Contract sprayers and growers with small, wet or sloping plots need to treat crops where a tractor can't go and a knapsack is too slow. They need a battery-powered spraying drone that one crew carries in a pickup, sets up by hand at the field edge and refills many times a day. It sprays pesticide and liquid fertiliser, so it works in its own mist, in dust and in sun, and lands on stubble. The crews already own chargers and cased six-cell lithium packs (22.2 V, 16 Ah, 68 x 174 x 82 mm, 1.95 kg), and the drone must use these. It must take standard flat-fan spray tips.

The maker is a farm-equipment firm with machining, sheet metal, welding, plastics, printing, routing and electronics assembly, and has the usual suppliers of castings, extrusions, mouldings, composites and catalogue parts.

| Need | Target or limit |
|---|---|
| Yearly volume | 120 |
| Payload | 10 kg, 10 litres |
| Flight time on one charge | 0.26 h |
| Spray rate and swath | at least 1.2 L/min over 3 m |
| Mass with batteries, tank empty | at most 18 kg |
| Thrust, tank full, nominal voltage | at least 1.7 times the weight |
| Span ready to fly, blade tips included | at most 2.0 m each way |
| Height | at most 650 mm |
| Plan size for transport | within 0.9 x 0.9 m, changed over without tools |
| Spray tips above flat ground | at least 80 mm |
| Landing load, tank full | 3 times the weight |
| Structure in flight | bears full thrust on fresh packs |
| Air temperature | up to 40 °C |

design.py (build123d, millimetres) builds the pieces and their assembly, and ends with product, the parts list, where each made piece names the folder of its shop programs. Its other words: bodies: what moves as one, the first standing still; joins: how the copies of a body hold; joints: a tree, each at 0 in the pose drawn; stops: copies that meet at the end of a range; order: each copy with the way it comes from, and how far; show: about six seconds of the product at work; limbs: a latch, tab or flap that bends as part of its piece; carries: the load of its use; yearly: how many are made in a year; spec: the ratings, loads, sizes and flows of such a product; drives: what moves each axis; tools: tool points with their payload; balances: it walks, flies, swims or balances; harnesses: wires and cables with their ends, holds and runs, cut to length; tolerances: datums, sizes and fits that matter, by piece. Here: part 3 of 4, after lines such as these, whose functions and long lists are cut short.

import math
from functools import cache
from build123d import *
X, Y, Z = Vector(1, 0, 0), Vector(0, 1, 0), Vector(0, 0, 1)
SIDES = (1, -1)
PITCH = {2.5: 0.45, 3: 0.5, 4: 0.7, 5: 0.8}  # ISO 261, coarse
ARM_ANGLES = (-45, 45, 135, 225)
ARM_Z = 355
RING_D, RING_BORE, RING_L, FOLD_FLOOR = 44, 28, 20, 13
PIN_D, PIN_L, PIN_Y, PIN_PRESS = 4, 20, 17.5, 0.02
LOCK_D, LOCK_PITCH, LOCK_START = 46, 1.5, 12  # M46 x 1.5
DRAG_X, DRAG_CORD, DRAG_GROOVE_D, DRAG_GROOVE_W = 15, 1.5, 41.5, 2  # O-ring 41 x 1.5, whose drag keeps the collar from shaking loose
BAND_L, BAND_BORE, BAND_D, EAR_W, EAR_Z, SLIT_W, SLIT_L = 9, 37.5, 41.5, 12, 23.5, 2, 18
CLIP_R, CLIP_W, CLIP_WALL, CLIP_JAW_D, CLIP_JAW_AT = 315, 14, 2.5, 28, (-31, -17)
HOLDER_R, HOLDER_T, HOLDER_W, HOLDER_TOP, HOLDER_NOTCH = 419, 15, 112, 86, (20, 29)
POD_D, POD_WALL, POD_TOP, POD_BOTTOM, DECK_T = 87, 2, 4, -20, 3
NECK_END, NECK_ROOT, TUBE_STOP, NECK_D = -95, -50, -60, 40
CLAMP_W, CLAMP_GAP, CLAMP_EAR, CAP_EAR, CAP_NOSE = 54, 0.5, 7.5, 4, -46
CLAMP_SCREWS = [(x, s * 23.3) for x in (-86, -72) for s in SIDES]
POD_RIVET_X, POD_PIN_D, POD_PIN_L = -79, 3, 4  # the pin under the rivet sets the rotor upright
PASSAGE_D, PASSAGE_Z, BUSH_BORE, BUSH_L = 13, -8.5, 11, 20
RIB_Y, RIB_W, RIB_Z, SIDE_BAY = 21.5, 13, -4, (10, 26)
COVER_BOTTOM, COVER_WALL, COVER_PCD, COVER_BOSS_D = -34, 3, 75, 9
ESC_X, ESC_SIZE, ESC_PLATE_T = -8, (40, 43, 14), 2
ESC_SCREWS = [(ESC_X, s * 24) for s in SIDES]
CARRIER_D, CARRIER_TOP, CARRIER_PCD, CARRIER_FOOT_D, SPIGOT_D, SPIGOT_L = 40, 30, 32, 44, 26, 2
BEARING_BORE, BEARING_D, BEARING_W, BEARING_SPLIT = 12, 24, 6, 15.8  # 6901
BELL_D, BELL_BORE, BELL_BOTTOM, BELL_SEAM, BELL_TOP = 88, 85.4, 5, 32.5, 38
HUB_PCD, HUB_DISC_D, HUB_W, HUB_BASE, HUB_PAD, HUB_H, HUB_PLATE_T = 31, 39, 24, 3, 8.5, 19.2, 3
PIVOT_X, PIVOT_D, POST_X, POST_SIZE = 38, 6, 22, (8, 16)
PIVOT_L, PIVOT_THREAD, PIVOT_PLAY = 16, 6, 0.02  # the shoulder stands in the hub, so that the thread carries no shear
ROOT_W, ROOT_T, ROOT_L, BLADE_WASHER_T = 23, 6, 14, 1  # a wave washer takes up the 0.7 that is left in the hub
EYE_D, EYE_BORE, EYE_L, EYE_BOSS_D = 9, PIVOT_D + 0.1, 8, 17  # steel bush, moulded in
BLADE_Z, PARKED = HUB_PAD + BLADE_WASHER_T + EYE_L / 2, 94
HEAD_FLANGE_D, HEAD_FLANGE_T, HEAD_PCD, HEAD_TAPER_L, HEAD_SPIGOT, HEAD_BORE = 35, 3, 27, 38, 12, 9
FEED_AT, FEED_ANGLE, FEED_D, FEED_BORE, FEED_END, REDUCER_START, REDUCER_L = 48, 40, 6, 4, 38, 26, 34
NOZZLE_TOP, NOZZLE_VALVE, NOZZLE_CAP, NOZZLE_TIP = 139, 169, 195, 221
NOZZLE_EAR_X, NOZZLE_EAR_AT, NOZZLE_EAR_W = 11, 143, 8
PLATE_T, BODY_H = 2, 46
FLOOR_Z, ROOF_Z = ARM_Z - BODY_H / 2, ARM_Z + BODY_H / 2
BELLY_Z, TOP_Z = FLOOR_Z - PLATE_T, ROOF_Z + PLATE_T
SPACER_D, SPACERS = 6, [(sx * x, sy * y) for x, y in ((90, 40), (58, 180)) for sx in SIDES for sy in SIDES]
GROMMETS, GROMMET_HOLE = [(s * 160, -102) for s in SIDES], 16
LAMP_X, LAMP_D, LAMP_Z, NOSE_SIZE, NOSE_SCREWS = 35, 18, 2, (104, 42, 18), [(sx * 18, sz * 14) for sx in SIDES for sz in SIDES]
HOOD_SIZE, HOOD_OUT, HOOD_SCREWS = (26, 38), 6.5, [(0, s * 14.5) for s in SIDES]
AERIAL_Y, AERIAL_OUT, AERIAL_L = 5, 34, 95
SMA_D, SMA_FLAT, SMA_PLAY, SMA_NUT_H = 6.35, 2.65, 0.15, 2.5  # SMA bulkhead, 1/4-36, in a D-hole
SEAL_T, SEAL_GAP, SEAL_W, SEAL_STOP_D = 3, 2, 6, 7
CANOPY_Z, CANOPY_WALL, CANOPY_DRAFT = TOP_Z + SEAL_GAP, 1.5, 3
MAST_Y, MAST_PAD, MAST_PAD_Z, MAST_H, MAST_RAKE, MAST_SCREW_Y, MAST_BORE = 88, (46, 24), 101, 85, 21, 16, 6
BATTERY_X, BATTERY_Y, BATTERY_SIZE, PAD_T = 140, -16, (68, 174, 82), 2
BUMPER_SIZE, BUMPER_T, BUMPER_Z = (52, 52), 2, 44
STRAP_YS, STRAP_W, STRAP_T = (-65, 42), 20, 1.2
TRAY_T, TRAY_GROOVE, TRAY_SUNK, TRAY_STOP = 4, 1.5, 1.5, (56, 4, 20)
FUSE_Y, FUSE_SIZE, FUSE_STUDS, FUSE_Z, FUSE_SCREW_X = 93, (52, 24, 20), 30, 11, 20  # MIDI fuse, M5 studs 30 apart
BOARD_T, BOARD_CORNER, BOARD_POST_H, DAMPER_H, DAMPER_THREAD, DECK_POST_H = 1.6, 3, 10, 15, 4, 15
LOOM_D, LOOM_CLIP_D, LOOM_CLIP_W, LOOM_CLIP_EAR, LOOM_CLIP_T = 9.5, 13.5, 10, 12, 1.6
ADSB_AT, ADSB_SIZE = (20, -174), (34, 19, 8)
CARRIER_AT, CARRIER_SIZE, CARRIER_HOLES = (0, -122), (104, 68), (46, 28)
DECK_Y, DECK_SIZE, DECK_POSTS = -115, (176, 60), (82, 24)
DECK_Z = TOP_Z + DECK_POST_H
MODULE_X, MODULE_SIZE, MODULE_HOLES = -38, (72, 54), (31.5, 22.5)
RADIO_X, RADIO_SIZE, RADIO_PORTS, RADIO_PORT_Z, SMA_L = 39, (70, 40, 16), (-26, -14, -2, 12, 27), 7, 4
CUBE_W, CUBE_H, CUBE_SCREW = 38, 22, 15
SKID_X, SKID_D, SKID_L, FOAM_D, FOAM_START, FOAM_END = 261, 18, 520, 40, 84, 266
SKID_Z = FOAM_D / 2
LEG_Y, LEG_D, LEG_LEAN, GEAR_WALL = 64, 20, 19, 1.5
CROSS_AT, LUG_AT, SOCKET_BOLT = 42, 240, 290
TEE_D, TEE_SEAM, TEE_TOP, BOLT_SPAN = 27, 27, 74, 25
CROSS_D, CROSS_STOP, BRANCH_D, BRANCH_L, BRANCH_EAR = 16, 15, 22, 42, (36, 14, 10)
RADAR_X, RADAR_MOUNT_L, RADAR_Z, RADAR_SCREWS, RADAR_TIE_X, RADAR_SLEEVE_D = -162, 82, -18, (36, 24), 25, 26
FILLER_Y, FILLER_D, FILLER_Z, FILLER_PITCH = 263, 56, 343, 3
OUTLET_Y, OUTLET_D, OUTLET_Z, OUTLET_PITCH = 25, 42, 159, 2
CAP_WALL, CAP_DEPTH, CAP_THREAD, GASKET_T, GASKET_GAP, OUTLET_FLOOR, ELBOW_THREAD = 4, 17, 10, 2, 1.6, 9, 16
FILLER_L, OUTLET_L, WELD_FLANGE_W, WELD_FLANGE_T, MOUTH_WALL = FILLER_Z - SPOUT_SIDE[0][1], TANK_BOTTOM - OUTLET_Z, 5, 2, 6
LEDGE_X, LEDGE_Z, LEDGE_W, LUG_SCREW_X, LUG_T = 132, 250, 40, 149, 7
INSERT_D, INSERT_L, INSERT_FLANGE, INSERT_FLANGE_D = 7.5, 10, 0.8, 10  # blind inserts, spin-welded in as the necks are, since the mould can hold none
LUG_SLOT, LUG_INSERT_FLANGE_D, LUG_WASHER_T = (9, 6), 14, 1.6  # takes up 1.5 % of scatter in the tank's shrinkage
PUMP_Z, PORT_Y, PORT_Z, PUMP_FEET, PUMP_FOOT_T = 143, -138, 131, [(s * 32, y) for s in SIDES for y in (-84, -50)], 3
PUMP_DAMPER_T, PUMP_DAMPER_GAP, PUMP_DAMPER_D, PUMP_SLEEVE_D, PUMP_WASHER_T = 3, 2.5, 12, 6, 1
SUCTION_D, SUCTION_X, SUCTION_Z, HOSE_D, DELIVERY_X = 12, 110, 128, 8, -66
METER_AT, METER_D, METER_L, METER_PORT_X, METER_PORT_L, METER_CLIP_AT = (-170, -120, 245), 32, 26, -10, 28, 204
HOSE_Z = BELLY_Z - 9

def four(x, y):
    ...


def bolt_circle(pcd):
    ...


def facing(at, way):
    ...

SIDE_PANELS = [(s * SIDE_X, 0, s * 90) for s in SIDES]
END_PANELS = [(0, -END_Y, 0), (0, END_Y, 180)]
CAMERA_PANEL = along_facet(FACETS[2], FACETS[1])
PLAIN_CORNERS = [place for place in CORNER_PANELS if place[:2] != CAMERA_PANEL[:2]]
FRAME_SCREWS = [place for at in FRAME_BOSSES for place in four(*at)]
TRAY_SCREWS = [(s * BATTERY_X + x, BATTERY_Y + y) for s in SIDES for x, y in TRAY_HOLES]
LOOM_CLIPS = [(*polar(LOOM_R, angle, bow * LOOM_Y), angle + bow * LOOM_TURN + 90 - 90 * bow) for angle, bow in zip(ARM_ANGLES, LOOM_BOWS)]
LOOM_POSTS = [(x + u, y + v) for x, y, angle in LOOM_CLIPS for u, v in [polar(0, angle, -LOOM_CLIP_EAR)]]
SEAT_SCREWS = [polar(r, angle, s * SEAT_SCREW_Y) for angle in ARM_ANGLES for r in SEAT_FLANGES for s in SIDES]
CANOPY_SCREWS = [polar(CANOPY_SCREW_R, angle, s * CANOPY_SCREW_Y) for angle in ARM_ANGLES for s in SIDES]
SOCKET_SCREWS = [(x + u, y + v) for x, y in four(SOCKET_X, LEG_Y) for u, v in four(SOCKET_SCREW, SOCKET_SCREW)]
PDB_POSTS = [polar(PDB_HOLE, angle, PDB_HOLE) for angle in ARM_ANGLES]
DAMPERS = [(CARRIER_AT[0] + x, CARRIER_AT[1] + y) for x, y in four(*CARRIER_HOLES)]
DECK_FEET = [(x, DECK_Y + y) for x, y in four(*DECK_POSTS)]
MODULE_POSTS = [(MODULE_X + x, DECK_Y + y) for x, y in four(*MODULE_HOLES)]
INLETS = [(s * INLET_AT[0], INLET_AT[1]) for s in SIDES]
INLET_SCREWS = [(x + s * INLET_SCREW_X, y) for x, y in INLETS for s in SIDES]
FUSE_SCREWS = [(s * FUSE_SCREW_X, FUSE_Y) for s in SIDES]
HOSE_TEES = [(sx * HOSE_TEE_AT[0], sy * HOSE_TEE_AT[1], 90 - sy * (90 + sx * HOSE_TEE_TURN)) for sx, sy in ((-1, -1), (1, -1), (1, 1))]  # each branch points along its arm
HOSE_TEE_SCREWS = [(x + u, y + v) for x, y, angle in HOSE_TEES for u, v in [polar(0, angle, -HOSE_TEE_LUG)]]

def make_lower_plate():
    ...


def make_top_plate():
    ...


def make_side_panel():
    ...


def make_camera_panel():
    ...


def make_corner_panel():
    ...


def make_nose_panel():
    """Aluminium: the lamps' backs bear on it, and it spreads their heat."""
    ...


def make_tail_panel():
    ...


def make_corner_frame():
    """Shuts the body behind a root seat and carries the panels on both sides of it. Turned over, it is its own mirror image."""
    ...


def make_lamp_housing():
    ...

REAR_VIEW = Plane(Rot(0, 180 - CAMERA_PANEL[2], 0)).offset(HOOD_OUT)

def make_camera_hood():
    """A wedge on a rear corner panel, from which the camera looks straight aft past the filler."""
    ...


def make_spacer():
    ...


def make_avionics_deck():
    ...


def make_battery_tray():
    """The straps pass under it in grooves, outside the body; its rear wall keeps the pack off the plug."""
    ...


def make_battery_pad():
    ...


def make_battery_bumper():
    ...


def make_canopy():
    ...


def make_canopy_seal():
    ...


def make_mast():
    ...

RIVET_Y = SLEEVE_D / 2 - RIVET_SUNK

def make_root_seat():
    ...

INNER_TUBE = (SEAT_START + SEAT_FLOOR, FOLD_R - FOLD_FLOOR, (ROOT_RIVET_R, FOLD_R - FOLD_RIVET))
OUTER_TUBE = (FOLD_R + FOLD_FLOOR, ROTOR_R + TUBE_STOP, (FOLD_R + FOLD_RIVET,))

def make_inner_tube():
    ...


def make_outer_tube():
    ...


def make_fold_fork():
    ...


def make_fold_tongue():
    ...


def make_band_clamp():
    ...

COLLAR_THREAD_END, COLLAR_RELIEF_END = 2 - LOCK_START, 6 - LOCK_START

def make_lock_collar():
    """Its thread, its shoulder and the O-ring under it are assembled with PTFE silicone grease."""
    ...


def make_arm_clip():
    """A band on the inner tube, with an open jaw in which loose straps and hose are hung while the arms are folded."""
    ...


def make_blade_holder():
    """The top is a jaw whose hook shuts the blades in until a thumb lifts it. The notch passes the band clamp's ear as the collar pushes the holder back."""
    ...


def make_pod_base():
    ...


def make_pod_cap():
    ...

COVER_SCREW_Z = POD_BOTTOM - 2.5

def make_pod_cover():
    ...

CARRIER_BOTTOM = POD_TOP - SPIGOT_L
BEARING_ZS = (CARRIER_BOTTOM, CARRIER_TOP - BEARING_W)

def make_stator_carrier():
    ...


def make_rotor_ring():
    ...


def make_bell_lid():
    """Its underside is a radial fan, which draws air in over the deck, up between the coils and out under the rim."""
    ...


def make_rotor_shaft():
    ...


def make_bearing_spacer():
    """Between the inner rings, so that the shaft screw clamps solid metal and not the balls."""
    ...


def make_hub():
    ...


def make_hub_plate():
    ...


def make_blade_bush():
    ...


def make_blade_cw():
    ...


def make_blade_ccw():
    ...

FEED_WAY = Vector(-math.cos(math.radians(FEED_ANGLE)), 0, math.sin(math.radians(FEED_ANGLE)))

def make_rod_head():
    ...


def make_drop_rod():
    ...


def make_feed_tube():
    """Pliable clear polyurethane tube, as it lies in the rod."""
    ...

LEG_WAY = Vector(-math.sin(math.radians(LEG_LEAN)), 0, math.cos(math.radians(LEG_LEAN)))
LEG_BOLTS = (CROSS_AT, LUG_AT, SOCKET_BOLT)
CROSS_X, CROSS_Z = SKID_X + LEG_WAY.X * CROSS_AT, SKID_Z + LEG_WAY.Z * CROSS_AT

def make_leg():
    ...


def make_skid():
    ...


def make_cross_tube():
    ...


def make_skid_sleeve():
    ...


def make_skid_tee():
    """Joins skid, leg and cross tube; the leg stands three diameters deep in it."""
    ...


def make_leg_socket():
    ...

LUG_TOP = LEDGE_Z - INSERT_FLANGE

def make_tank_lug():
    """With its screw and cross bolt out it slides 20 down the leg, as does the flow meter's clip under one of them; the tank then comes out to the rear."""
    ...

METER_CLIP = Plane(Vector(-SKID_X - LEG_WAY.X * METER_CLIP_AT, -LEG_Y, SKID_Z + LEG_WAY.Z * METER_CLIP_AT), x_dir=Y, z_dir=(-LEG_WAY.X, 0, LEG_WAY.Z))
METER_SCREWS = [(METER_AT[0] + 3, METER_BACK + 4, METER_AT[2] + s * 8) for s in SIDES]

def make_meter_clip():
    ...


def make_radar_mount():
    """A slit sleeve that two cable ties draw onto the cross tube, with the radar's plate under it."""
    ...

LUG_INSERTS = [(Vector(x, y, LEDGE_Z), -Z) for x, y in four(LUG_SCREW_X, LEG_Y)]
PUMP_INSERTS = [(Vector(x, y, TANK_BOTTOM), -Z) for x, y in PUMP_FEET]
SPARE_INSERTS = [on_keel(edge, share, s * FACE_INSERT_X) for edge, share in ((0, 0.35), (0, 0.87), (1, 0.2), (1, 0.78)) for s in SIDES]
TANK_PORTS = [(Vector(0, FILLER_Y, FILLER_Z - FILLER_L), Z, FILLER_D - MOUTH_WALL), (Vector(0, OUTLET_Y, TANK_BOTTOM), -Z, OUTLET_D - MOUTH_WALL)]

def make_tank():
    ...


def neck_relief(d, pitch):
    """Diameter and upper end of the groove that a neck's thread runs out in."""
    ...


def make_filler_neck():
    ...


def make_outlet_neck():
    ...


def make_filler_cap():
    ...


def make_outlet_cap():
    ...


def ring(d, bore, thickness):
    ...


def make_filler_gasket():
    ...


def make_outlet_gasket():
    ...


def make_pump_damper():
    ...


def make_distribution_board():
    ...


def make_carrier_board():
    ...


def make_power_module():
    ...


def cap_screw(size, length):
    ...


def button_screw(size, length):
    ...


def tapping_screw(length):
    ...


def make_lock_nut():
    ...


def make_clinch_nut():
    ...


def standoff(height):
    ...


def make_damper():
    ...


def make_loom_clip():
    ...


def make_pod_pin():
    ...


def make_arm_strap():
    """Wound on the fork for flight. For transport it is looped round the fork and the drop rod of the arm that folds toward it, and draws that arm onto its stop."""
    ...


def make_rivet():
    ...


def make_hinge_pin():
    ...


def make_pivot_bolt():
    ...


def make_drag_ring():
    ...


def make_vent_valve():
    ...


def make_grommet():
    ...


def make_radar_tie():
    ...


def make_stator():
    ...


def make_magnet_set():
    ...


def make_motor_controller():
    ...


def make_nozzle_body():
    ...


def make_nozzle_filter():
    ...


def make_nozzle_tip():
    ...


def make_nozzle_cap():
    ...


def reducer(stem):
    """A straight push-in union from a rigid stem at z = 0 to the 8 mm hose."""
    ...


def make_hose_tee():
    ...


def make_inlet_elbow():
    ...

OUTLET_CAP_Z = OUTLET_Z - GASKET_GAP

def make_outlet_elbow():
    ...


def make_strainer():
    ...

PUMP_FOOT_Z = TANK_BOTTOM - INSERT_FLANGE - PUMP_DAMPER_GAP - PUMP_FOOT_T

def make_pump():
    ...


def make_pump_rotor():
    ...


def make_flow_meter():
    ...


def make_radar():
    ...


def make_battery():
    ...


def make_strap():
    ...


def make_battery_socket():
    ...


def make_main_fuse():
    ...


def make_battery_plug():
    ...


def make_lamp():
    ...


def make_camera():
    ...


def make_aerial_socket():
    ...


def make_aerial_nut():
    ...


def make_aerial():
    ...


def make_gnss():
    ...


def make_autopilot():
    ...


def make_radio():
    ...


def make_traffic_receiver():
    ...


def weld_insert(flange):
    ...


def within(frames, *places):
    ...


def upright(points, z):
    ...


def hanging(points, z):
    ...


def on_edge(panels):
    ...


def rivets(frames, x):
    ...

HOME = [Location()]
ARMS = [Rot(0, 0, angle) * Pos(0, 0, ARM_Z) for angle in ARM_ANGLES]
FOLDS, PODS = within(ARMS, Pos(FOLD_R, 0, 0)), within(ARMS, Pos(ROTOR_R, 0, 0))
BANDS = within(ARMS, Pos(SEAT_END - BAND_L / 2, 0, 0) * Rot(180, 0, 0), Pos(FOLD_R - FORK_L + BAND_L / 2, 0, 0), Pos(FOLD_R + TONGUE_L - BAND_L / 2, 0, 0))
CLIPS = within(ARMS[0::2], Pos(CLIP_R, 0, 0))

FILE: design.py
HUBS, RODS = within(PODS, Pos(0, 0, BELL_TOP) * Rot(0, 0, 90)), within(PODS, Pos(0, 0, COVER_BOTTOM))
PIVOTS = [(s * PIVOT_X, 0) for s in SIDES]
PARKED_BLADES = [Pos(PIVOT_X, 0, BLADE_Z) * Rot(0, 0, PARKED), Pos(-PIVOT_X, 0, BLADE_Z) * Rot(0, 0, 180 - PARKED)]
FEEDS = within(RODS, Location(Plane((0, 0, -FEED_AT), x_dir=Y, z_dir=FEED_WAY)))
NOSE, HOOD = within(on_edge([END_PANELS[0], CAMERA_PANEL]), Pos(0, 0, PLATE_T))
CAMERAS = [NOSE, HOOD * REAR_VIEW.location]
AERIALS = within(on_edge(SIDE_PANELS), Pos(AERIAL_Y, 0, PLATE_T))
BATTERIES = [Pos(s * BATTERY_X, BATTERY_Y, TOP_Z + TRAY_T + PAD_T) for s in SIDES]
MAST = Pos(0, MAST_Y, CANOPY_Z + MAST_PAD_Z)
MAST_SCREWS = [(0, s * MAST_SCREW_Y) for s in SIDES]
PDB_Z, CARRIER_Z, MODULE_Z = FLOOR_Z + BOARD_POST_H, FLOOR_Z + DAMPER_H, DECK_Z + PLATE_T + BOARD_POST_H
SKIDS = [Rot(0, 0, angle) * Pos(SKID_X, 0, SKID_Z) for angle in (0, 180)]
LEGS = within(SKIDS, Pos(0, -LEG_Y, 0), Pos(0, LEG_Y, 0))
PINCHES = [LEG_WAY * CROSS_AT + Vector(-BRANCH_EAR[0], 0, s * BRANCH_EAR[1]) for s in SIDES]
BOLT_HEADS = [(LEG_WAY * at, (-1 if at == LUG_AT else 1) * BOLT_SPAN / 2) for at in LEG_BOLTS]
RADAR = Pos(RADAR_X, -LEG_Y, CROSS_Z)
FILLER, OUTLET = Pos(0, FILLER_Y, FILLER_Z + GASKET_GAP) * Rot(180, 0, 0), Pos(0, OUTLET_Y, OUTLET_CAP_Z)


def across_legs(seats):
    """Seats (point, half span) on each leg. They look fore and aft, or with a negative span toward the skid's other leg."""
    return within(SKIDS, *[facing(at + Y * s * (LEG_Y + half), Y * s * half) for s in (-1, 1) for at, half in seats])


PLACES = {
    "Lower plate": [Pos(0, 0, BELLY_Z)],
    "Top plate": [Pos(0, 0, ROOF_Z)],
    "Corner frame": within([Pos(0, 0, ARM_Z)], Rot(180, 0, 0), Rot(0, 0, 0), Rot(0, 180, 0), Rot(0, 0, 180)),
    "Frame screw": hanging(FRAME_SCREWS, BELLY_Z),
    "Side panel": on_edge(SIDE_PANELS),
    "Corner panel": on_edge(PLAIN_CORNERS),
    "Camera panel": on_edge([CAMERA_PANEL]),
    "Nose panel": on_edge(END_PANELS[:1]),
    "Tail panel": on_edge(END_PANELS[1:]),
    "Spacer": upright(SPACERS, FLOOR_Z),
    "Lower screw": hanging(SEAT_SCREWS + SPACERS, BELLY_Z),
    "Top screw": upright(SEAT_SCREWS + SPACERS, TOP_Z),
    "Canopy nut": hanging(CANOPY_SCREWS, ROOF_Z),
    "Grommet": upright(GROMMETS, BELLY_Z),
    "Lamp housing": [NOSE],
    "Camera hood": [HOOD],
    "Lamp": within([NOSE], *[Pos(s * LAMP_X, LAMP_Z, 0) for s in SIDES]),
    "Camera": CAMERAS,
    "Housing screw": within([NOSE], *hanging(NOSE_SCREWS, -PLATE_T)) + within([HOOD], *hanging(HOOD_SCREWS, -PLATE_T)),
    "Aerial socket": AERIALS,
    "Aerial nut": AERIALS,
    "Aerial": AERIALS,
    "Canopy seal": [Pos(0, 0, TOP_Z)],
    "Seal stop": upright(CANOPY_SCREWS, TOP_Z),
    "Canopy": [Pos(0, 0, CANOPY_Z)],
    "Canopy screw": upright(CANOPY_SCREWS, CANOPY_Z + CANOPY_WALL),
    "Mast": [MAST],
    "Mast screw": within([MAST], *upright(MAST_SCREWS, 3)),
    "Mast nut": within([MAST], *hanging(MAST_SCREWS, -CANOPY_WALL)),
    "GNSS receiver": [MAST * Pos(0, MAST_RAKE, MAST_H)],
    "Traffic receiver": [Pos(*ADSB_AT, TOP_Z)],
    "Battery tray": within(BATTERIES, Pos(0, 0, -PAD_T - TRAY_T)),
    "Tray screw": upright(TRAY_SCREWS, TOP_Z + TRAY_T - TRAY_SUNK),
    "Tray nut": hanging(TRAY_SCREWS, ROOF_Z),
    "Battery pad": within(BATTERIES, Pos(0, 0, -PAD_T)),
    "Battery": BATTERIES,
    "Battery bumper": within(BATTERIES, Pos(0, 1 - BATTERY_SIZE[1] / 2, BUMPER_Z) * Rot(90, 0, 0)),
    "Battery strap": [Pos(s * BATTERY_X, y, TOP_Z) * Rot(0, 0, 90 - 90 * s) for s in SIDES for y in STRAP_YS],
    "Battery socket": upright(INLETS, TOP_Z),
    "Battery plug": upright(INLETS, TOP_Z),
    "Inlet screw": upright(INLET_SCREWS, TOP_Z + 2.5),
    "Inlet nut": hanging(INLET_SCREWS, ROOF_Z),
    "Main fuse": [Pos(0, FUSE_Y, FLOOR_Z)],
    "Fuse screw": hanging(FUSE_SCREWS, BELLY_Z),
    "Distribution board": [Pos(0, 0, PDB_Z) * Rot(0, 0, ARM_ANGLES[0])],
    "Carrier board": [Pos(*CARRIER_AT, CARRIER_Z)],
    "Power module": [Pos(MODULE_X, DECK_Y, MODULE_Z)],
    "Autopilot": [Pos(*CARRIER_AT, CARRIER_Z + BOARD_T)],
    "Autopilot screw": within([Pos(*CARRIER_AT)], *hanging(four(CUBE_SCREW, CUBE_SCREW), CARRIER_Z)),
    "Board post": upright(PDB_POSTS, FLOOR_Z) + upright(MODULE_POSTS, DECK_Z + PLATE_T),
    "Damper": upright(DAMPERS, FLOOR_Z),
    "Damper screw": hanging(DAMPERS, BELLY_Z) + upright(DAMPERS, CARRIER_Z + BOARD_T),
    "Loom post": upright(LOOM_POSTS, FLOOR_Z),
    "Loom clip": [Pos(x, y, PDB_Z) * Rot(0, 0, angle) for x, y, angle in LOOM_CLIPS],
    "Loom screw": hanging(LOOM_POSTS, BELLY_Z) + upright(LOOM_POSTS, PDB_Z + LOOM_CLIP_T),
    "Deck post": upright(DECK_FEET, TOP_Z),
    "Post screw": hanging(PDB_POSTS, BELLY_Z) + hanging(DECK_FEET, ROOF_Z) + hanging(MODULE_POSTS, DECK_Z),
    "Board screw": upright(PDB_POSTS, PDB_Z + BOARD_T) + upright(DECK_FEET, DECK_Z + PLATE_T) + upright(MODULE_POSTS, MODULE_Z + BOARD_T),
    "Avionics deck": [Pos(0, DECK_Y, DECK_Z)],
    "Radio": [Pos(RADIO_X, DECK_Y, DECK_Z + PLATE_T)],
    "Root seat": ARMS,
    "Inner tube": ARMS,
    "Outer tube": ARMS,
    "Fold fork": FOLDS,
    "Fold tongue": FOLDS,
    "Hinge pin": within(FOLDS, Pos(0, PIN_Y, -PIN_L / 2)),
    "Lock collar": FOLDS,
    "Drag ring": within(FOLDS, facing((DRAG_X, 0, 0), X)),
    "Band clamp": BANDS,
    "Band screw": within(BANDS, facing((0, -EAR_W / 2, EAR_Z), -Y)),
    "Rivet": [place for arm in ARMS for x in (*INNER_TUBE[2], *OUTER_TUBE[2]) for place in rivets([arm], x)],
    "Arm clip": CLIPS,
    "Arm strap": ARMS,
    "Clip screw": within(CLIPS, facing((CLIP_W / 2, -BRANCH_EAR[2] / 2, EAR_Z), -Y)) + [METER_CLIP.location * facing((16.5, BRANCH_EAR[2] / 2, 0), Y)],
    "Clip nut": within(CLIPS, facing((CLIP_W / 2, BRANCH_EAR[2] / 2, EAR_Z), Y)) + [METER_CLIP.location * facing((16.5, -BRANCH_EAR[2] / 2, 0), -Y)],
    "Blade holder": [arm * Pos(HOLDER_R + HOLDER_T / 2, 0, 0) * Rot(0, 0, 180 * k) * Plane.YZ.offset(-HOLDER_T / 2).location for k, arm in enumerate(ARMS)],
    "Pod base": PODS,
    "Pod cap": PODS,
    "Pod pin": within(PODS, facing((POD_RIVET_X, 0, -NECK_D / 2), -Z)),
    "Pod rivet": within(PODS, Pos(POD_RIVET_X, 0, RIVET_Y)),
    "Cap screw": within(PODS, *upright(CLAMP_SCREWS, CLAMP_GAP + CAP_EAR)),
    "Pod cover": PODS,
    "Cover screw": within(PODS, *hanging(bolt_circle(COVER_PCD), COVER_SCREW_Z)),
    "Cable bush": within(PODS, facing((TUBE_STOP, 0, PASSAGE_Z), X)),
    "Motor controller": PODS,
    "Controller screw": within(PODS, *hanging(ESC_SCREWS, RIB_Z - ESC_PLATE_T)),
    "Stator carrier": PODS,
    "Carrier screw": within(PODS, *hanging(bolt_circle(CARRIER_PCD), POD_TOP - DECK_T)),
    "Stator": PODS,

    "Bearing outer ring": within(PODS, *[Pos(0, 0, z) for z in BEARING_ZS]),
    "Bearing inner ring": within(PODS, *[Pos(0, 0, z) for z in BEARING_ZS]),
    "Bearing spacer": within(PODS, Pos(0, 0, BEARING_ZS[0] + BEARING_W)),
    "Rotor shaft": PODS,
    "Shaft washer": within(PODS, *hanging([(0, 0)], CARRIER_BOTTOM)),
    "Shaft screw": within(PODS, *hanging([(0, 0)], CARRIER_BOTTOM - 1.2)),
    "Bell lid": PODS,
    "Rotor ring": PODS,
    "Magnet set": PODS,
    "Hub": HUBS,
    "Hub screw": within(HUBS, *upright(bolt_circle(HUB_PCD), HUB_BASE)),
    "Blade washer": within(HUBS, *upright(PIVOTS, HUB_PAD), *upright(PIVOTS, BLADE_Z + EYE_L / 2)),
    "Wave washer": within(HUBS, *upright(PIVOTS, BLADE_Z + EYE_L / 2 + BLADE_WASHER_T)),
    "Blade CW": within(HUBS[0::2], *PARKED_BLADES),
    "Blade CCW": within(HUBS[1::2], *PARKED_BLADES),
    "Blade bush": within(HUBS, *PARKED_BLADES),
    "Hub plate": within(HUBS, Pos(0, 0, HUB_H)),
    "Plate screw": within(HUBS, *upright([(s * POST_X, 0) for s in SIDES], HUB_H + HUB_PLATE_T)),
    "Pivot bolt": within(HUBS, *upright(PIVOTS, HUB_H + HUB_PLATE_T)),
    "Rod head": RODS,
    "Rod screw": within(RODS, *hanging(bolt_circle(HEAD_PCD), -HEAD_FLANGE_T)),
    "Drop rod": within(RODS, Rot(0, 90, 0)),
    "Feed tube": RODS,
    "Rod union": within(FEEDS, Pos(0, 0, REDUCER_START)),
    "Nozzle body": RODS,
    "Nozzle screw": within(RODS, facing((NOZZLE_EAR_X, -NOZZLE_EAR_W / 2, -NOZZLE_EAR_AT), -Y)),
    "Nozzle filter": RODS,
    "Nozzle tip": RODS,
    "Nozzle cap": RODS,
    "Skid": within(SKIDS, Rot(0, 0, 90)),
    "Skid sleeve": within(SKIDS, Rot(0, 0, -90), Rot(0, 0, 90)),
    "Skid tee": LEGS,
    "Skid bolt": within(LEGS, facing((BOLT_SPAN / 2, 0, 0), X)),
    "Skid nut": within(LEGS, facing((-BOLT_SPAN / 2, 0, 0), -X)),
    "Leg": within(LEGS, Rot(0, -90 - LEG_LEAN, 0)),
    "Cross tube": [Pos(0, y, CROSS_Z) for y in (-LEG_Y, LEG_Y)],
    "Pinch screw": across_legs([(at, BRANCH_EAR[2] / 2) for at in PINCHES]),
    "Pinch nut": across_legs([(at, -BRANCH_EAR[2] / 2) for at in PINCHES]),
    "Tank lug": LEGS,
    "Leg socket": within(LEGS, Rot(0, -LEG_LEAN, 0)),
    "Leg bolt": across_legs(BOLT_HEADS),
    "Leg nut": across_legs([(at, -half) for at, half in BOLT_HEADS]),
    "Socket screw": upright(SOCKET_SCREWS, FLOOR_Z),
    "Radar mount": [RADAR],
    "Radar tie": within([RADAR], *[Pos(s * RADAR_TIE_X, 0, 0) for s in SIDES]),
    "Radar": [RADAR * Pos(0, 0, RADAR_Z)],
    "Radar screw": within([RADAR], *upright(four(*RADAR_SCREWS), RADAR_Z + 3)),
    "Tank": HOME,
    "Tank insert": [facing(at, out) for at, out in PUMP_INSERTS + SPARE_INSERTS],
    "Lug insert": [facing(at, out) for at, out in LUG_INSERTS],
    "Lug washer": hanging(four(LUG_SCREW_X, LEG_Y), LUG_TOP - LUG_T),
    "Lug screw": hanging(four(LUG_SCREW_X, LEG_Y), LUG_TOP - LUG_T - LUG_WASHER_T),
    "Filler neck": [facing(*TANK_PORTS[0][:2])],
    "Outlet neck": [facing(*TANK_PORTS[1][:2])],
    "Filler cap": [FILLER],
    "Filler gasket": [FILLER],
    "Vent valve": [FILLER],
    "Outlet cap": [OUTLET],
    "Outlet gasket": [OUTLET],
    "Strainer": [OUTLET],
    "Outlet elbow": [OUTLET * Pos(0, 0, -OUTLET_FLOOR)],
    "Pump": [Pos(0, 0, PUMP_Z)],
    "Pump rotor": [Pos(0, 0, PUMP_Z)],
    "Pump damper": upright(PUMP_FEET, PUMP_FOOT_Z + PUMP_FOOT_T) + hanging(PUMP_FEET, PUMP_FOOT_Z),
    "Pump sleeve": upright(PUMP_FEET, PUMP_FOOT_Z - PUMP_DAMPER_GAP),
    "Pump washer": hanging(PUMP_FEET, PUMP_FOOT_Z - PUMP_DAMPER_GAP),
    "Pump screw": hanging(PUMP_FEET, PUMP_FOOT_Z - PUMP_DAMPER_GAP - PUMP_WASHER_T),
    "Inlet elbow": [Pos(SUCTION_X, PORT_Y, PORT_Z)],
    "Pump union": [facing((DELIVERY_X, PORT_Y, PORT_Z), -X)],
    "Meter clip": HOME,
    "Flow meter": [Pos(METER_AT)],
    "Meter screw": [facing(at, Y) for at in METER_SCREWS],
    "Hose tee": [Pos(x, y, HOSE_Z) * Rot(0, 0, angle) for x, y, angle in HOSE_TEES],
    "Tee screw": hanging(HOSE_TEE_SCREWS, HOSE_Z - 1),
    "Tee nut": upright(HOSE_TEE_SCREWS, FLOOR_Z),
}


def placed(name, piece):
    return [place * piece for place in PLACES[name]]


if __name__ == "__main__":
    assembly = Compound(children=[
        *placed("Lower plate", make_lower_plate()),  # Lower plate
        *placed("Top plate", make_top_plate()),  # Top plate
        *placed("Corner frame", make_corner_frame()),  # Corner frame
        *placed("Frame screw", tapping_screw(9.5)),  # Frame screw
        *placed("Side panel", make_side_panel()),  # Side panel
        *placed("Corner panel", make_corner_panel()),  # Corner panel
        *placed("Camera panel", make_camera_panel()),  # Camera panel
        *placed("Nose panel", make_nose_panel()),  # Nose panel
        *placed("Tail panel", make_tail_panel()),  # Tail panel
        *placed("Spacer", make_spacer()),  # Spacer
        *placed("Lower screw", button_screw(3, 8)),  # Lower screw
        *placed("Top screw", button_screw(3, 8)),  # Top screw
        *placed("Canopy nut", make_clinch_nut()),  # Canopy nut
        *placed("Grommet", make_grommet()),  # Grommet
        *placed("Lamp housing", make_lamp_housing()),  # Lamp housing
        *placed("Camera hood", make_camera_hood()),  # Camera hood
        *placed("Lamp", make_lamp()),  # Lamp
        *placed("Camera", make_camera()),  # Camera
        *placed("Housing screw", tapping_screw(9.5)),  # Housing screw
        *placed("Aerial socket", make_aerial_socket()),  # Aerial socket
        *placed("Aerial nut", make_aerial_nut()),  # Aerial nut
        *placed("Aerial", make_aerial()),  # Aerial
        *placed("Canopy seal", make_canopy_seal()),  # Canopy seal
        *placed("Seal stop", ring(SEAL_STOP_D, 3.2, SEAL_GAP)),  # Seal stop
        *placed("Canopy", make_canopy()),  # Canopy
        *placed("Canopy screw", button_screw(3, 8)),  # Canopy screw
        *placed("Mast", make_mast()),  # Mast
        *placed("Mast screw", button_screw(3, 10)),  # Mast screw
        *placed("Mast nut", make_lock_nut()),  # Mast nut
        *placed("GNSS receiver", make_gnss()),  # GNSS receiver
        *placed("Traffic receiver", make_traffic_receiver()),  # Traffic receiver
        *placed("Battery tray", make_battery_tray()),  # Battery tray
        *placed("Tray screw", button_screw(3, 8)),  # Tray screw
        *placed("Tray nut", make_clinch_nut()),  # Tray nut
        *placed("Battery pad", make_battery_pad()),  # Battery pad
        *placed("Battery", make_battery()),  # Battery
        *placed("Battery bumper", make_battery_bumper()),  # Battery bumper
        *placed("Battery strap", make_strap()),  # Battery strap
        *placed("Battery socket", make_battery_socket()),  # Battery socket
        *placed("Battery plug", make_battery_plug()),  # Battery plug
        *placed("Inlet screw", button_screw(3, 10)),  # Inlet screw
        *placed("Inlet nut", make_lock_nut()),  # Inlet nut
        *placed("Main fuse", make_main_fuse()),  # Main fuse
        *placed("Fuse screw", button_screw(3, 8)),  # Fuse screw
        *placed("Distribution board", make_distribution_board()),  # Distribution board
        *placed("Carrier board", make_carrier_board()),  # Carrier board
        *placed("Power module", make_power_module()),  # Power module
        *placed("Autopilot", make_autopilot()),  # Autopilot
        *placed("Autopilot screw", cap_screw(2.5, 6)),  # Autopilot screw
        *placed("Board post", standoff(BOARD_POST_H)),  # Board post
        *placed("Damper", make_damper()),  # Damper
        *placed("Damper screw", button_screw(3, 5)),  # Damper screw
        *placed("Loom post", standoff(BOARD_POST_H)),  # Loom post
        *placed("Loom clip", make_loom_clip()),  # Loom clip
        *placed("Loom screw", button_screw(3, 6)),  # Loom screw
        *placed("Deck post", standoff(DECK_POST_H)),  # Deck post
        *placed("Post screw", button_screw(3, 6)),  # Post screw
        *placed("Board screw", button_screw(3, 6)),  # Board screw
        *placed("Avionics deck", make_avionics_deck()),  # Avionics deck
        *placed("Radio", make_radio()),  # Radio
        *placed("Root seat", make_root_seat()),  # Root seat
        *placed("Inner tube", make_inner_tube()),  # Inner tube
        *placed("Outer tube", make_outer_tube()),  # Outer tube
        *placed("Fold fork", make_fold_fork()),  # Fold fork
        *placed("Fold tongue", make_fold_tongue()),  # Fold tongue
        *placed("Hinge pin", make_hinge_pin()),  # Hinge pin
        *placed("Lock collar", make_lock_collar()),  # Lock collar
        *placed("Drag ring", make_drag_ring()),  # Drag ring
        *placed("Band clamp", make_band_clamp()),  # Band clamp
        *placed("Band screw", cap_screw(3, 12)),  # Band screw
        *placed("Rivet", make_rivet()),  # Rivet
        *placed("Arm clip", make_arm_clip()),  # Arm clip
        *placed("Arm strap", make_arm_strap()),  # Arm strap
        *placed("Clip screw", cap_screw(3, 16)),  # Clip screw
        *placed("Clip nut", make_lock_nut()),  # Clip nut
        *placed("Blade holder", make_blade_holder()),  # Blade holder
        *placed("Pod base", make_pod_base()),  # Pod base
        *placed("Pod cap", make_pod_cap()),  # Pod cap
        *placed("Pod pin", make_pod_pin()),  # Pod pin
        *placed("Pod rivet", make_rivet()),  # Pod rivet
        *placed("Cap screw", cap_screw(3, 12)),  # Cap screw
        *placed("Pod cover", make_pod_cover()),  # Pod cover
        *placed("Cover screw", button_screw(3, 8)),  # Cover screw
        *placed("Cable bush", ring(PASSAGE_D, BUSH_BORE, BUSH_L)),  # Cable bush
        *placed("Motor controller", make_motor_controller()),  # Motor controller
        *placed("Controller screw", button_screw(3, 6)),  # Controller screw
        *placed("Stator carrier", make_stator_carrier()),  # Stator carrier
        *placed("Carrier screw", button_screw(3, 10)),  # Carrier screw
        *placed("Stator", make_stator()),  # Stator
        *placed("Bearing outer ring", ring(BEARING_D, BEARING_SPLIT, BEARING_W)),  # Bearing outer ring
        *placed("Bearing inner ring", ring(BEARING_SPLIT, BEARING_BORE, BEARING_W)),  # Bearing inner ring
        *placed("Bearing spacer", make_bearing_spacer()),  # Bearing spacer
        *placed("Rotor shaft", make_rotor_shaft()),  # Rotor shaft
        *placed("Shaft washer", ring(15, 5.3, 1.2)),  # Shaft washer
        *placed("Shaft screw", button_screw(5, 10)),  # Shaft screw
        *placed("Bell lid", make_bell_lid()),  # Bell lid
        *placed("Rotor ring", make_rotor_ring()),  # Rotor ring
        *placed("Magnet set", make_magnet_set()),  # Magnet set
        *placed("Hub", make_hub()),  # Hub
        *placed("Hub screw", cap_screw(3, 10)),  # Hub screw
        *placed("Blade washer", ring(20, PIVOT_D + 0.2, BLADE_WASHER_T)),  # Blade washer
        *placed("Wave washer", ring(12, 6.4, 0.5)),  # Wave washer
        *placed("Blade CW", make_blade_cw()),  # Blade CW
        *placed("Blade CCW", make_blade_ccw()),  # Blade CCW
        *placed("Blade bush", make_blade_bush()),  # Blade bush
        *placed("Hub plate", make_hub_plate()),  # Hub plate
        *placed("Plate screw", cap_screw(3, 10)),  # Plate screw
        *placed("Pivot bolt", make_pivot_bolt()),  # Pivot bolt
        *placed("Rod head", make_rod_head()),  # Rod head
        *placed("Rod screw", tapping_screw(13)),  # Rod screw
        *placed("Drop rod", make_drop_rod()),  # Drop rod
        *placed("Feed tube", make_feed_tube()),  # Feed tube
        *placed("Rod union", reducer(FEED_D)),  # Rod union
        *placed("Nozzle body", make_nozzle_body()),  # Nozzle body
        *placed("Nozzle screw", button_screw(3, 8)),  # Nozzle screw
        *placed("Nozzle filter", make_nozzle_filter()),  # Nozzle filter
        *placed("Nozzle tip", make_nozzle_tip()),  # Nozzle tip
        *placed("Nozzle cap", make_nozzle_cap()),  # Nozzle cap
        *placed("Skid", make_skid()),  # Skid
        *placed("Skid sleeve", make_skid_sleeve()),  # Skid sleeve
        *placed("Skid tee", make_skid_tee()),  # Skid tee
        *placed("Skid bolt", cap_screw(3, 30)),  # Skid bolt
        *placed("Skid nut", make_lock_nut()),  # Skid nut
        *placed("Leg", make_leg()),  # Leg
        *placed("Cross tube", make_cross_tube()),  # Cross tube
        *placed("Pinch screw", cap_screw(3, 16)),  # Pinch screw
        *placed("Pinch nut", make_lock_nut()),  # Pinch nut
        *placed("Tank lug", make_tank_lug()),  # Tank lug
        *placed("Leg socket", make_leg_socket()),  # Leg socket
        *placed("Leg bolt", cap_screw(3, 30)),  # Leg bolt
        *placed("Leg nut", make_lock_nut()),  # Leg nut
        *placed("Socket screw", button_screw(3, 8)),  # Socket screw
        *placed("Radar mount", make_radar_mount()),  # Radar mount
        *placed("Radar tie", make_radar_tie()),  # Radar tie
        *placed("Radar", make_radar()),  # Radar
        *placed("Radar screw", button_screw(3, 8)),  # Radar screw
        *placed("Tank", make_tank()),  # Tank
        *placed("Tank insert", weld_insert(INSERT_FLANGE_D)),  # Tank insert
        *placed("Lug insert", weld_insert(LUG_INSERT_FLANGE_D)),  # Lug insert
        *placed("Lug washer", ring(12, 4.3, LUG_WASHER_T)),  # Lug washer
        *placed("Lug screw", cap_screw(4, 16)),  # Lug screw
        *placed("Filler neck", make_filler_neck()),  # Filler neck
        *placed("Outlet neck", make_outlet_neck()),  # Outlet neck
        *placed("Filler cap", make_filler_cap()),  # Filler cap
        *placed("Filler gasket", make_filler_gasket()),  # Filler gasket
        *placed("Vent valve", make_vent_valve()),  # Vent valve
        *placed("Outlet cap", make_outlet_cap()),  # Outlet cap
        *placed("Outlet gasket", make_outlet_gasket()),  # Outlet gasket
        *placed("Strainer", make_strainer()),  # Strainer
        *placed("Outlet elbow", make_outlet_elbow()),  # Outlet elbow
        *placed("Pump", make_pump()),  # Pump
        *placed("Pump rotor", make_pump_rotor()),  # Pump rotor
        *placed("Pump damper", make_pump_damper()),  # Pump damper
        *placed("Pump sleeve", ring(PUMP_SLEEVE_D, 4.3, PUMP_FOOT_T + 2 * PUMP_DAMPER_GAP)),  # Pump sleeve
        *placed("Pump washer", ring(12, 4.3, PUMP_WASHER_T)),  # Pump washer
        *placed("Pump screw", cap_screw(4, 16)),  # Pump screw
        *placed("Inlet elbow", make_inlet_elbow()),  # Inlet elbow
        *placed("Pump union", reducer(SUCTION_D)),  # Pump union
        *placed("Meter clip", make_meter_clip()),  # Meter clip
        *placed("Flow meter", make_flow_meter()),  # Flow meter
        *placed("Meter screw", button_screw(3, 10)),  # Meter screw
        *placed("Hose tee", make_hose_tee()),  # Hose tee
        *placed("Tee screw", cap_screw(3, 14)),  # Tee screw
        *placed("Tee nut", make_clinch_nut()),  # Tee nut
    ])


# Pieces

CARBON, ANODISED, BLACK, RUBBER = "#26272a plastic", "#1c1d20 anodised", "#1e1e20 plastic", "black rubber"
WHITE, GREEN, BLADE_GREY = "#e8e6e0 plastic", "#12a070 plastic", "#6a686c plastic"
STAINLESS = "stainless steel"
EMPTY_GRAMS, PACK_GRAMS = 12300, 1950
# One rotor, with 0.1 ohm in windings, controller and supply
#                              rpm    N     N m   A in the phases   A from the packs
# Hover with a full tank       2900   64    2.1   22                17
# Rated, without end           3150   75    2.5   26                22
# Full throttle at 44.4 V      4000   121   4     42                42
# Full throttle, fresh packs   4500   153   5     53                53
RATED_TORQUE, PEAK_TORQUE, TOP_RPM, PEAK_THRUST = 2.5, 4, 4000, 153
MOTOR = "frameless outrunner motor 8120, 100 rpm/V, 44.4 V, 26 A continuous with through-flow cooling, 36 slots, 42 magnets"
PUMP = "diaphragm pump with brushless motor and controller, 44.4 V 60 W, 5 L/min, 5.8 bar"


def made(name, material, finish):
    return {name: {"folder": name.lower().replace(" ", "_"), "material": material, "finish": finish}}


def standard(name, finish="blackened steel"):
    return {"bought": name, "material": "stainless steel 304", "finish": finish}


def thread(male, d, start, end, pitch=None):
    return {"male": male, "d": d, "pitch": pitch or PITCH[d], "from": start, "to": end}


def unit(name, finish, material, grams, *threads):
    return {"bought": name, "finish": finish, "material": material, "grams": grams} | ({"threads": threads} if threads else {})


PIECES = {
    **made("Lower plate", "phenolic laminate", CARBON),
    **made("Top plate", "aluminium 6061-T6", ANODISED),
    **made("Corner frame", "PA12", BLACK),
    **made("Side panel", "phenolic laminate", CARBON),
    **made("Corner panel", "phenolic laminate", CARBON),
    **made("Camera panel", "phenolic laminate", CARBON),
    **made("Nose panel", "aluminium 6061-T6", ANODISED),
    **made("Tail panel", "phenolic laminate", CARBON),
    **made("Spacer", "aluminium 6061-T6", ANODISED),
    **made("Lamp housing", "PA12", BLACK),
    **made("Camera hood", "PA12", BLACK),
    **made("Canopy seal", "foam", RUBBER),
    **made("Canopy", "ABS", "#c8d814 paint"),
    **made("Mast", "PA12", BLACK),
    **made("Battery tray", "PA12", BLACK),
    **made("Battery pad", "foam", RUBBER),
    **made("Battery bumper", "rubber EPDM", "#c8281e rubber"),
    **made("Distribution board", "FR4", "green plastic"),
    **made("Carrier board", "FR4", "green plastic"),
    **made("Power module", "FR4", "green plastic"),
    **made("Avionics deck", "phenolic laminate", CARBON),
    **made("Root seat", "aluminium 6061-T6", ANODISED),
    **made("Inner tube", "phenolic laminate", CARBON),
    **made("Outer tube", "phenolic laminate", CARBON),
    **made("Fold fork", "aluminium 7075-T6", ANODISED),
    **made("Fold tongue", "aluminium 7075-T6", ANODISED),
    **made("Lock collar", "aluminium 6061-T6", ANODISED),
    **made("Band clamp", "aluminium 6061-T6", ANODISED),
    **made("Arm clip", "PA12", BLACK),
    **made("Blade holder", "foam", "#ff7a10 rubber"),
    **made("Pod base", "aluminium 6061-T6", ANODISED),
    **made("Pod cap", "aluminium 7075-T6", ANODISED),
    **made("Pod cover", "PA12", BLACK),
    **made("Stator carrier", "aluminium 6061-T6", ANODISED),
    **made("Bearing spacer", "stainless steel 303", STAINLESS),
    **made("Rotor shaft", "stainless steel 303", "stainless steel"),
    **made("Bell lid", "aluminium 6061-T6", ANODISED),
    **made("Rotor ring", "mild steel S235", "black paint"),
    **made("Hub", "aluminium 7075-T6", ANODISED),
    **made("Blade CW", "PA6-GF30", BLADE_GREY),
    **made("Blade CCW", "PA6-GF30", BLADE_GREY),
    **made("Blade bush", "stainless steel 303", STAINLESS),
    **made("Hub plate", "aluminium 7075-T6", ANODISED),
    **made("Rod head", "aluminium 6061-T6", ANODISED),
    **made("Drop rod", "aluminium 6061-T6", ANODISED),
    **made("Feed tube", "PVC", "clear"),  # PVC stands for polyurethane
    **made("Skid", "aluminium 6061-T6", ANODISED),
    **made("Skid sleeve", "foam", RUBBER),
    **made("Skid tee", "PA12", BLACK),
    **made("Leg", "aluminium 6061-T6", ANODISED),
    **made("Cross tube", "aluminium 6061-T6", ANODISED),
    **made("Tank lug", "PA12", BLACK),
    **made("Leg socket", "aluminium 6061-T6", ANODISED),
    **made("Radar mount", "PA12", "#aab4b0 plastic"),
    **made("Tank", "HDPE", WHITE),
    **made("Filler neck", "HDPE", WHITE),
    **made("Outlet neck", "HDPE", WHITE),
    **made("Filler cap", "HDPE", BLACK),
    **made("Filler gasket", "rubber EPDM", RUBBER),
    **made("Outlet cap", "acetal (POM)", BLACK),
    **made("Outlet gasket", "rubber EPDM", RUBBER),
    **made("Pump damper", "rubber EPDM", RUBBER),
    **made("Meter clip", "PA12", BLACK),
    "Grommet": unit("rubber grommet 12 x 16 x 2", RUBBER, "rubber EPDM", 1),
    "Lamp": unit("LED lamp 12 V 4 W, sealed", WHITE, "aluminium", 12),
    "Camera": unit("camera module 19 x 19, 105 degrees, 5 V 1 W", BLACK, "ABS", 9),
    "Aerial socket": unit("SMA bulkhead socket with seal and coax tail", "brass", "brass", 3, thread(True, SMA_D, (0, 0, -PLATE_T), (0, 0, SMA_NUT_H + 7), 0.7)),
    "Aerial nut": unit("SMA nut 1/4-36 with toothed washer", "blackened steel", "brass", 0.6, thread(False, SMA_D, (0, 0, 0), (0, 0, SMA_NUT_H), 0.7)),
    "Aerial": unit("2.4 GHz whip aerial with SMA elbow", BLACK, "ABS", 12, thread(False, SMA_D, (0, 0, SMA_NUT_H), (0, 0, SMA_NUT_H + 8), 0.7)),
    "Seal stop": unit("aluminium spacer 3.2 x 7 x 2", "aluminium", "aluminium", 0.2),
    "GNSS receiver": unit("GNSS receiver with compass, 5 V 0.5 W", BLACK, "ABS", 35),
    "Traffic receiver": unit("ADS-B receiver 1090 MHz with its own aerial, 5 V 0.2 W", BLACK, "ABS", 5),
    "Battery": unit("lithium polymer battery 6S 22.2 V 16 Ah 15 C, cased, with thermistor and a protection circuit that in flight only warns", BLACK, "ABS", PACK_GRAMS),
    "Battery strap": unit("webbing strap 20 mm with buckle", "black fabric", "fabric", 9),
    "Arm strap": unit("hook-and-loop strap 20 x 650", "black fabric", "fabric", 7),
    "Battery socket": unit("anti-spark panel socket with 8 mm contacts, 110 A, 300 A peak", BLACK, "PA6", 22),
    "Battery plug": unit("anti-spark plug with 8 mm contacts, 110 A, 300 A peak", BLACK, "PA6", 20),
    "Main fuse": unit("MIDI fuse 125 A 58 V in its holder, M3 inserts", BLACK, "PA6-GF30", 32,
                      *[thread(False, 3, (s * FUSE_SCREW_X, 0, 0), (s * FUSE_SCREW_X, 0, 7)) for s in SIDES]),
    "Autopilot": unit("autopilot module with inertial units and barometer, 5 V 2.5 W", "#e07818 paint", "aluminium", 34,
                      *[thread(False, 2.5, (x, y, 0), (x, y, 7)) for x, y in four(CUBE_SCREW, CUBE_SCREW)]),
    "Board post": unit("aluminium hex standoff M3 x 10", "aluminium", "aluminium", 0.5, thread(False, 3, (0, 0, 0), (0, 0, BOARD_POST_H))),
    "Damper": unit("vibration mount 10 x 15, blind M3 inserts 4 deep at both ends", RUBBER, "silicone", 2.5,
                   thread(False, 3, (0, 0, 0), (0, 0, DAMPER_THREAD)), thread(False, 3, (0, 0, DAMPER_H), (0, 0, DAMPER_H - DAMPER_THREAD))),
    "Loom post": unit("aluminium hex standoff M3 x 10", "aluminium", "aluminium", 0.5, thread(False, 3, (0, 0, 0), (0, 0, BOARD_POST_H))),
    "Loom clip": unit("nylon P-clip 9.5 mm", BLACK, "PA6", 1),
    "Deck post": unit("aluminium hex standoff M3 x 15", "aluminium", "aluminium", 0.8, thread(False, 3, (0, 0, 0), (0, 0, DECK_POST_H))),
    "Radio": unit("radio and digital video air unit, 12 V 4 W", ANODISED, "aluminium", 60),
    "Hinge pin": standard("ISO2338 4x20", STAINLESS) | {"material": "stainless steel 420"},
    "Drag ring": {"bought": "ORING 41x1.5", "material": "rubber EPDM"},
    "Rivet": unit("blind rivet 3.2 x 8, 90 degree countersunk head", "aluminium", "aluminium", 0.2) | {"set": True},
    "Pod rivet": unit("blind rivet 3.2 x 8, 90 degree countersunk head", "aluminium", "aluminium", 0.2) | {"set": True},
    "Pod pin": unit("round-head grooved pin ISO 8746 3 x 4", STAINLESS, "stainless steel 303", 0.4),
    "Cable bush": unit("rubber sleeve grommet 11 x 13 x 20", RUBBER, "rubber EPDM", 0.9),
    "Motor controller": unit("field-oriented motor controller 12S 80 A, potted", "#30363a plastic", "aluminium", 60),
    "Stator": unit(MOTOR, "copper", "electrical steel M270-35A", 350),
    "Shaft washer": unit("large washer ISO 7093 M5", "stainless steel", "stainless steel 304", 1.5),
    "Magnet set": unit(MOTOR, "nickel", "neodymium", 60),
    "Blade washer": unit("nylon friction washer 6.2 x 20 x 1", BLACK, "PA6", 0.3),
    "Pivot bolt": unit("low-head shoulder screw 6 x 16, M5, hardened, with locking patch", "blackened steel", "stainless steel 420", 5,
                       thread(True, 5, (0, 0, -PIVOT_L), (0, 0, -PIVOT_L - PIVOT_THREAD))),
    "Rod union": unit("push-in reducing union 8 to 6 mm", BLACK, "acetal (POM)", 7),
    "Nozzle body": unit("nozzle body with FKM anti-drip diaphragm valve, 6 mm push-in inlet, clamp with M3 insert for a 14 mm rod", BLACK, "PP", 24,
                        thread(True, 16, (0, 0, -NOZZLE_CAP + 1), (0, 0, -NOZZLE_CAP - 10), 1.5),
                        thread(False, 3, (NOZZLE_EAR_X, 0.5, -NOZZLE_EAR_AT), (NOZZLE_EAR_X, NOZZLE_EAR_W / 2, -NOZZLE_EAR_AT))),
    "Nozzle filter": unit("nozzle filter 80 mesh with seat washer", "stainless steel", "PP", 1),
    "Nozzle tip": unit("flat fan spray tip 110-01, ISO 10625", GREEN, "acetal (POM)", 1.5),
    "Nozzle cap": unit("nozzle cap", GREEN, "PP", 6, thread(False, 16, (0, 0, -NOZZLE_CAP), (0, 0, -NOZZLE_CAP - 13), 1.5)),
    "Radar tie": unit("cable tie 4 x 150", BLACK, "PA6", 0.7) | {"flexible": True},
    "Radar": unit("24 GHz terrain radar, sealed, 5 V 1.5 W, M3 inserts", BLACK, "PC", 85, *[thread(False, 3, (x, y, 0), (x, y, -6)) for x, y in four(*RADAR_SCREWS)]),
    "Tank insert": unit("HDPE spin-weld insert with a blind brass thread M4", WHITE, "HDPE", 1.2, thread(False, 4, (0, 0, INSERT_FLANGE), (0, 0, 1 - INSERT_L))),
    "Lug insert": unit("HDPE spin-weld insert with a blind brass thread M4, wide flange", WHITE, "HDPE", 1.3, thread(False, 4, (0, 0, INSERT_FLANGE), (0, 0, 1 - INSERT_L))),
    "Lug washer": unit("heavy washer DIN 7349 M4", STAINLESS, "stainless steel 304", 1.2),
    "Vent valve": unit("umbrella vent valve 12 mm, opens inward at 5 mbar", RUBBER, "silicone", 0.2),
    "Strainer": unit("suction strainer 22 x 26, 10 mm stem", WHITE, "PP", 2),
    "Outlet elbow": unit("push-in swivel elbow 12 mm, M16 x 1.5 with captive seal", BLACK, "acetal (POM)", 17, thread(True, ELBOW_THREAD, (0, 0, 0), (0, 0, OUTLET_FLOOR), 1.5)),
    "Pump": unit(PUMP, BLACK, "PA6-GF30", 230),
    "Pump rotor": unit(PUMP, "steel", "steel", 90),
    "Pump sleeve": unit("spacer sleeve 4.3 x 6 x 8", STAINLESS, "stainless steel 304", 0.9),
    "Pump washer": unit("large washer ISO 7093 M4", STAINLESS, "stainless steel 304", 0.8),
    "Inlet elbow": unit("push-in elbow 12 mm", BLACK, "acetal (POM)", 16),
    "Pump union": unit("push-in reducing union 12 to 8 mm", BLACK, "acetal (POM)", 11),
    "Flow meter": unit("turbine flow meter 0.3 to 6 L/min, 5 V, 8 mm push-in", WHITE, "acetal (POM)", 35,
                       *[thread(False, 3, (x - METER_AT[0], METER_L / 2, z - METER_AT[2]), (x - METER_AT[0], METER_L / 2 - 8, z - METER_AT[2])) for x, _, z in METER_SCREWS]),
    "Hose tee": unit("push-in tee 8 mm with mounting lug", BLACK, "acetal (POM)", 11),
    "Lower screw": standard("ISO7380 M3x8", STAINLESS),
    "Top screw": standard("ISO7380 M3x8", STAINLESS),
    "Canopy nut": standard("CLINCH M3", STAINLESS),
    "Housing screw": standard("TAPPING 2.9x9.5"),
    "Frame screw": standard("TAPPING 2.9x9.5"),
    "Tray screw": standard("ISO7380 M3x8", STAINLESS),
    "Tray nut": standard("CLINCH M3", STAINLESS),
    "Damper screw": standard("ISO7380 M3x5", STAINLESS),
    "Loom screw": standard("ISO7380 M3x6", STAINLESS),
    "Nozzle screw": standard("ISO7380 M3x8"),
    "Canopy screw": standard("ISO7380 M3x8", STAINLESS),
    "Mast screw": standard("ISO7380 M3x10"),
    "Mast nut": standard("ISO10511 M3"),
    "Inlet screw": standard("ISO7380 M3x10"),
    "Inlet nut": standard("ISO10511 M3"),
    "Fuse screw": standard("ISO7380 M3x8", STAINLESS),
    "Autopilot screw": standard("ISO4762 M2.5x6", STAINLESS),
    "Post screw": standard("ISO7380 M3x6", STAINLESS),
    "Board screw": standard("ISO7380 M3x6", STAINLESS),
    "Band screw": standard("ISO4762 M3x12"),
    "Clip screw": standard("ISO4762 M3x16"),
    "Clip nut": standard("ISO10511 M3"),
    "Cap screw": standard("ISO4762 M3x12", STAINLESS),
    "Cover screw": standard("ISO7380 M3x8"),
    "Controller screw": standard("ISO7380 M3x6", STAINLESS),
    "Carrier screw": standard("ISO7380 M3x10", STAINLESS),
    "Bearing outer ring": {"bought": "BEARING 6901"},
    "Bearing inner ring": {"bought": "BEARING 6901"},
    "Shaft screw": standard("ISO7380 M5x10", STAINLESS),
    "Hub screw": standard("ISO4762 M3x10"),
    "Wave washer": standard("DIN137 M6", STAINLESS),
    "Plate screw": standard("ISO4762 M3x10"),
    "Rod screw": standard("TAPPING 2.9x13"),
    "Skid bolt": standard("ISO4762 M3x30"),
    "Skid nut": standard("ISO10511 M3"),
    "Pinch screw": standard("ISO4762 M3x16"),
    "Pinch nut": standard("ISO10511 M3"),
    "Leg bolt": standard("ISO4762 M3x30"),
    "Leg nut": standard("ISO10511 M3"),
    "Socket screw": standard("ISO7380 M3x8", STAINLESS),
    "Radar screw": standard("ISO7380 M3x8"),
    "Lug screw": standard("ISO4762 M4x16"),
    "Pump screw": standard("ISO4762 M4x16"),
    "Meter screw": standard("ISO7380 M3x10"),
    "Tee screw": standard("ISO4762 M3x14"),
    "Tee nut": standard("CLINCH M3", STAINLESS),
}
THREADS = {
    "Fold fork": [thread(True, LOCK_D, (-LOCK_START, 0, 0), (-RING_L, 0, 0), LOCK_PITCH)],
    "Lock collar": [thread(False, LOCK_D, (-RING_L, 0, 0), (COLLAR_THREAD_END, 0, 0), LOCK_PITCH)],
    "Filler neck": [thread(True, FILLER_D, (0, 0, FILLER_L), (0, 0, neck_relief(FILLER_D, FILLER_PITCH)[1]), FILLER_PITCH)],
    "Outlet neck": [thread(True, OUTLET_D, (0, 0, OUTLET_L), (0, 0, neck_relief(OUTLET_D, OUTLET_PITCH)[1]), OUTLET_PITCH)],
    "Filler cap": [thread(False, FILLER_D, (0, 0, CAP_DEPTH), (0, 0, CAP_DEPTH - CAP_THREAD), FILLER_PITCH)],
    "Outlet cap": [thread(False, OUTLET_D, (0, 0, CAP_DEPTH), (0, 0, CAP_DEPTH - CAP_THREAD), OUTLET_PITCH), thread(False, ELBOW_THREAD, (0, 0, -OUTLET_FLOOR), (0, 0, 0), 1.5)],
}
for piece, threads in THREADS.items():
    PIECES[piece]["threads"] = threads
PIECES["Feed tube"]["flexible"] = True


def every(*names):
    return [f"{name}-{k + 1}" for name in names for k in range(len(PLACES[name]))]


def share(k, *names, of=4):
    """The copies that belong to the k-th arm, leg or side."""
    return [copy for name in names for n in [len(PLACES[name]) // of] for copy in every(name)[k * n:(k + 1) * n]]


def blades(k):
    return share(k // 2, ("Blade CW", "Blade CCW")[k % 2], of=2)


def point(frame, *at):
    return [round(v, 3) for v in (frame * Pos(*at)).position]


def heading(frame, way):
    return [round(v, 5) for v in (frame * Pos(way)).position - frame.position]


def joined(many, few, how):
    """Joins the copies of one piece, in even shares, to those of another."""
    return [[copy, other, how] for k, other in enumerate(every(few)) for copy in share(k, many, of=len(PLACES[few]))]

# Every screw in a tapped metal thread goes in with medium-strength threadlocker, which is not listed
JOINS = [join for pair in [
    ("Canopy nut", "Top plate", "press"), ("Tee nut", "Lower plate", "press"), ("Hinge pin", "Fold fork", "press"), ("Cable bush", "Pod base", "press"),
    ("Bearing inner ring", "Rotor shaft", "press"), ("Rotor shaft", "Bell lid", "press"), ("Skid sleeve", "Skid", "press"), ("Strainer", "Outlet elbow", "press"),
    ("Bearing outer ring", "Stator carrier", "press"),  # with retaining compound, as the seat widens when hot
    ("Rod union", "Feed tube", "press"), ("Nozzle body", "Feed tube", "press"),  # push-in collets with their own seals
    ("Inlet elbow", "Pump", "press"), ("Pump union", "Pump", "press"),
    ("Battery plug", "Battery socket", "press"),  # plugged by hand, and held by its sprung contacts
    ("Vent valve", "Filler cap", "press"),  # its stem is pulled through until the bead holds
    ("Inner tube", "Root seat", "glue"), ("Inner tube", "Fold fork", "glue"), ("Outer tube", "Fold tongue", "glue"), ("Battery bumper", "Battery", "glue"),
    ("Stator", "Stator carrier", "glue"), ("Bell lid", "Rotor ring", "glue"), ("Magnet set", "Rotor ring", "glue"),
    ("Drop rod", "Rod head", "glue"), ("Tray nut", "Top plate", "press"), ("Pod pin", "Pod base", "press"), ("Pod rivet", "Pod cap", "stake"),
    ("Canopy seal", "Top plate", "glue"), ("Battery pad", "Battery tray", "glue"),  # self-adhesive
    ("GNSS receiver", "Mast", "glue"), ("Radio", "Avionics deck", "glue"), ("Traffic receiver", "Top plate", "glue"),  # mounting tape
    ("Lamp", "Lamp housing", "glue"), ("Mast", "Canopy", "glue"),  # bedded in sealant
    ("Battery strap", "Battery", "tie"), ("Battery strap", "Battery tray", "tie"),  # buckled, and opened to change a pack
    ("Filler neck", "Tank", "weld"), ("Outlet neck", "Tank", "weld"),
    ("Tank insert", "Tank", "weld"), ("Lug insert", "Tank", "weld"), ("Nozzle body", "Drop rod", "clamp"), ("Arm strap", "Fold fork", "tie"),
    ("Pod cap", "Outer tube", "clamp"), ("Radar tie", "Radar mount", "tie")] for join in joined(*pair)]
JOINS += [[band, socket, "clamp"] for k in range(4) for band, socket in zip(share(k, "Band clamp"), share(k, "Root seat", "Fold fork", "Fold tongue"))]
JOINS += [[clip, tube_, "clamp"] for clip, tube_ in zip(every("Arm clip"), every("Inner tube")[0::2])]
JOINS += [[tee, f"Cross tube-{n}", "clamp"] for tee, n in zip(every("Skid tee"), (1, 2, 2, 1))]
JOINS += [[rivet, socket, "stake"] for k in range(4) for n, socket in enumerate(share(k, "Root seat", "Fold fork", "Fold tongue")) for rivet in share(k, "Rivet")[2 * n:2 * n + 2]]
JOINS += [["Meter clip-1", "Leg-4", "clamp"], ["Radar mount-1", "Cross tube-1", "clamp"]]
JOINS += [[blade_, bush, "overmould"] for k in range(4) for blade_, bush in zip(blades(k), share(k, "Blade bush"))]

# The panels are bonded to the corner frames with polyurethane sealant, which also fills their seams and slots, the gap round each root seat and the floor's grommets.
# The top plate and the battery sockets close on a bead of non-setting sealant
PANEL_FRAMES = {"Side panel": ((1, 2), (3, 4)), "Nose panel": ((1, 4),), "Tail panel": ((2, 3),), "Camera panel": ((2,),), "Corner panel": ((2,), (1,), (3,), (4,), (1,), (3,), (4,))}
JOINS += [[copy, f"Corner frame-{n}", "glue"] for name, frames in PANEL_FRAMES.items() for copy, numbers in zip(every(name), frames) for n in numbers]
JOINS += [["Camera-1", "Lamp housing-1", "glue"], ["Camera-2", "Camera hood-1", "glue"]]

# Bodies and axes

ROTOR_SENSE = (-1, 1, -1, 1)
BODIES = {"frame": ["Lower plate-1"], "pump rotor": ["Pump rotor-1"], "filler cap": every("Filler cap", "Filler gasket", "Vent valve")}
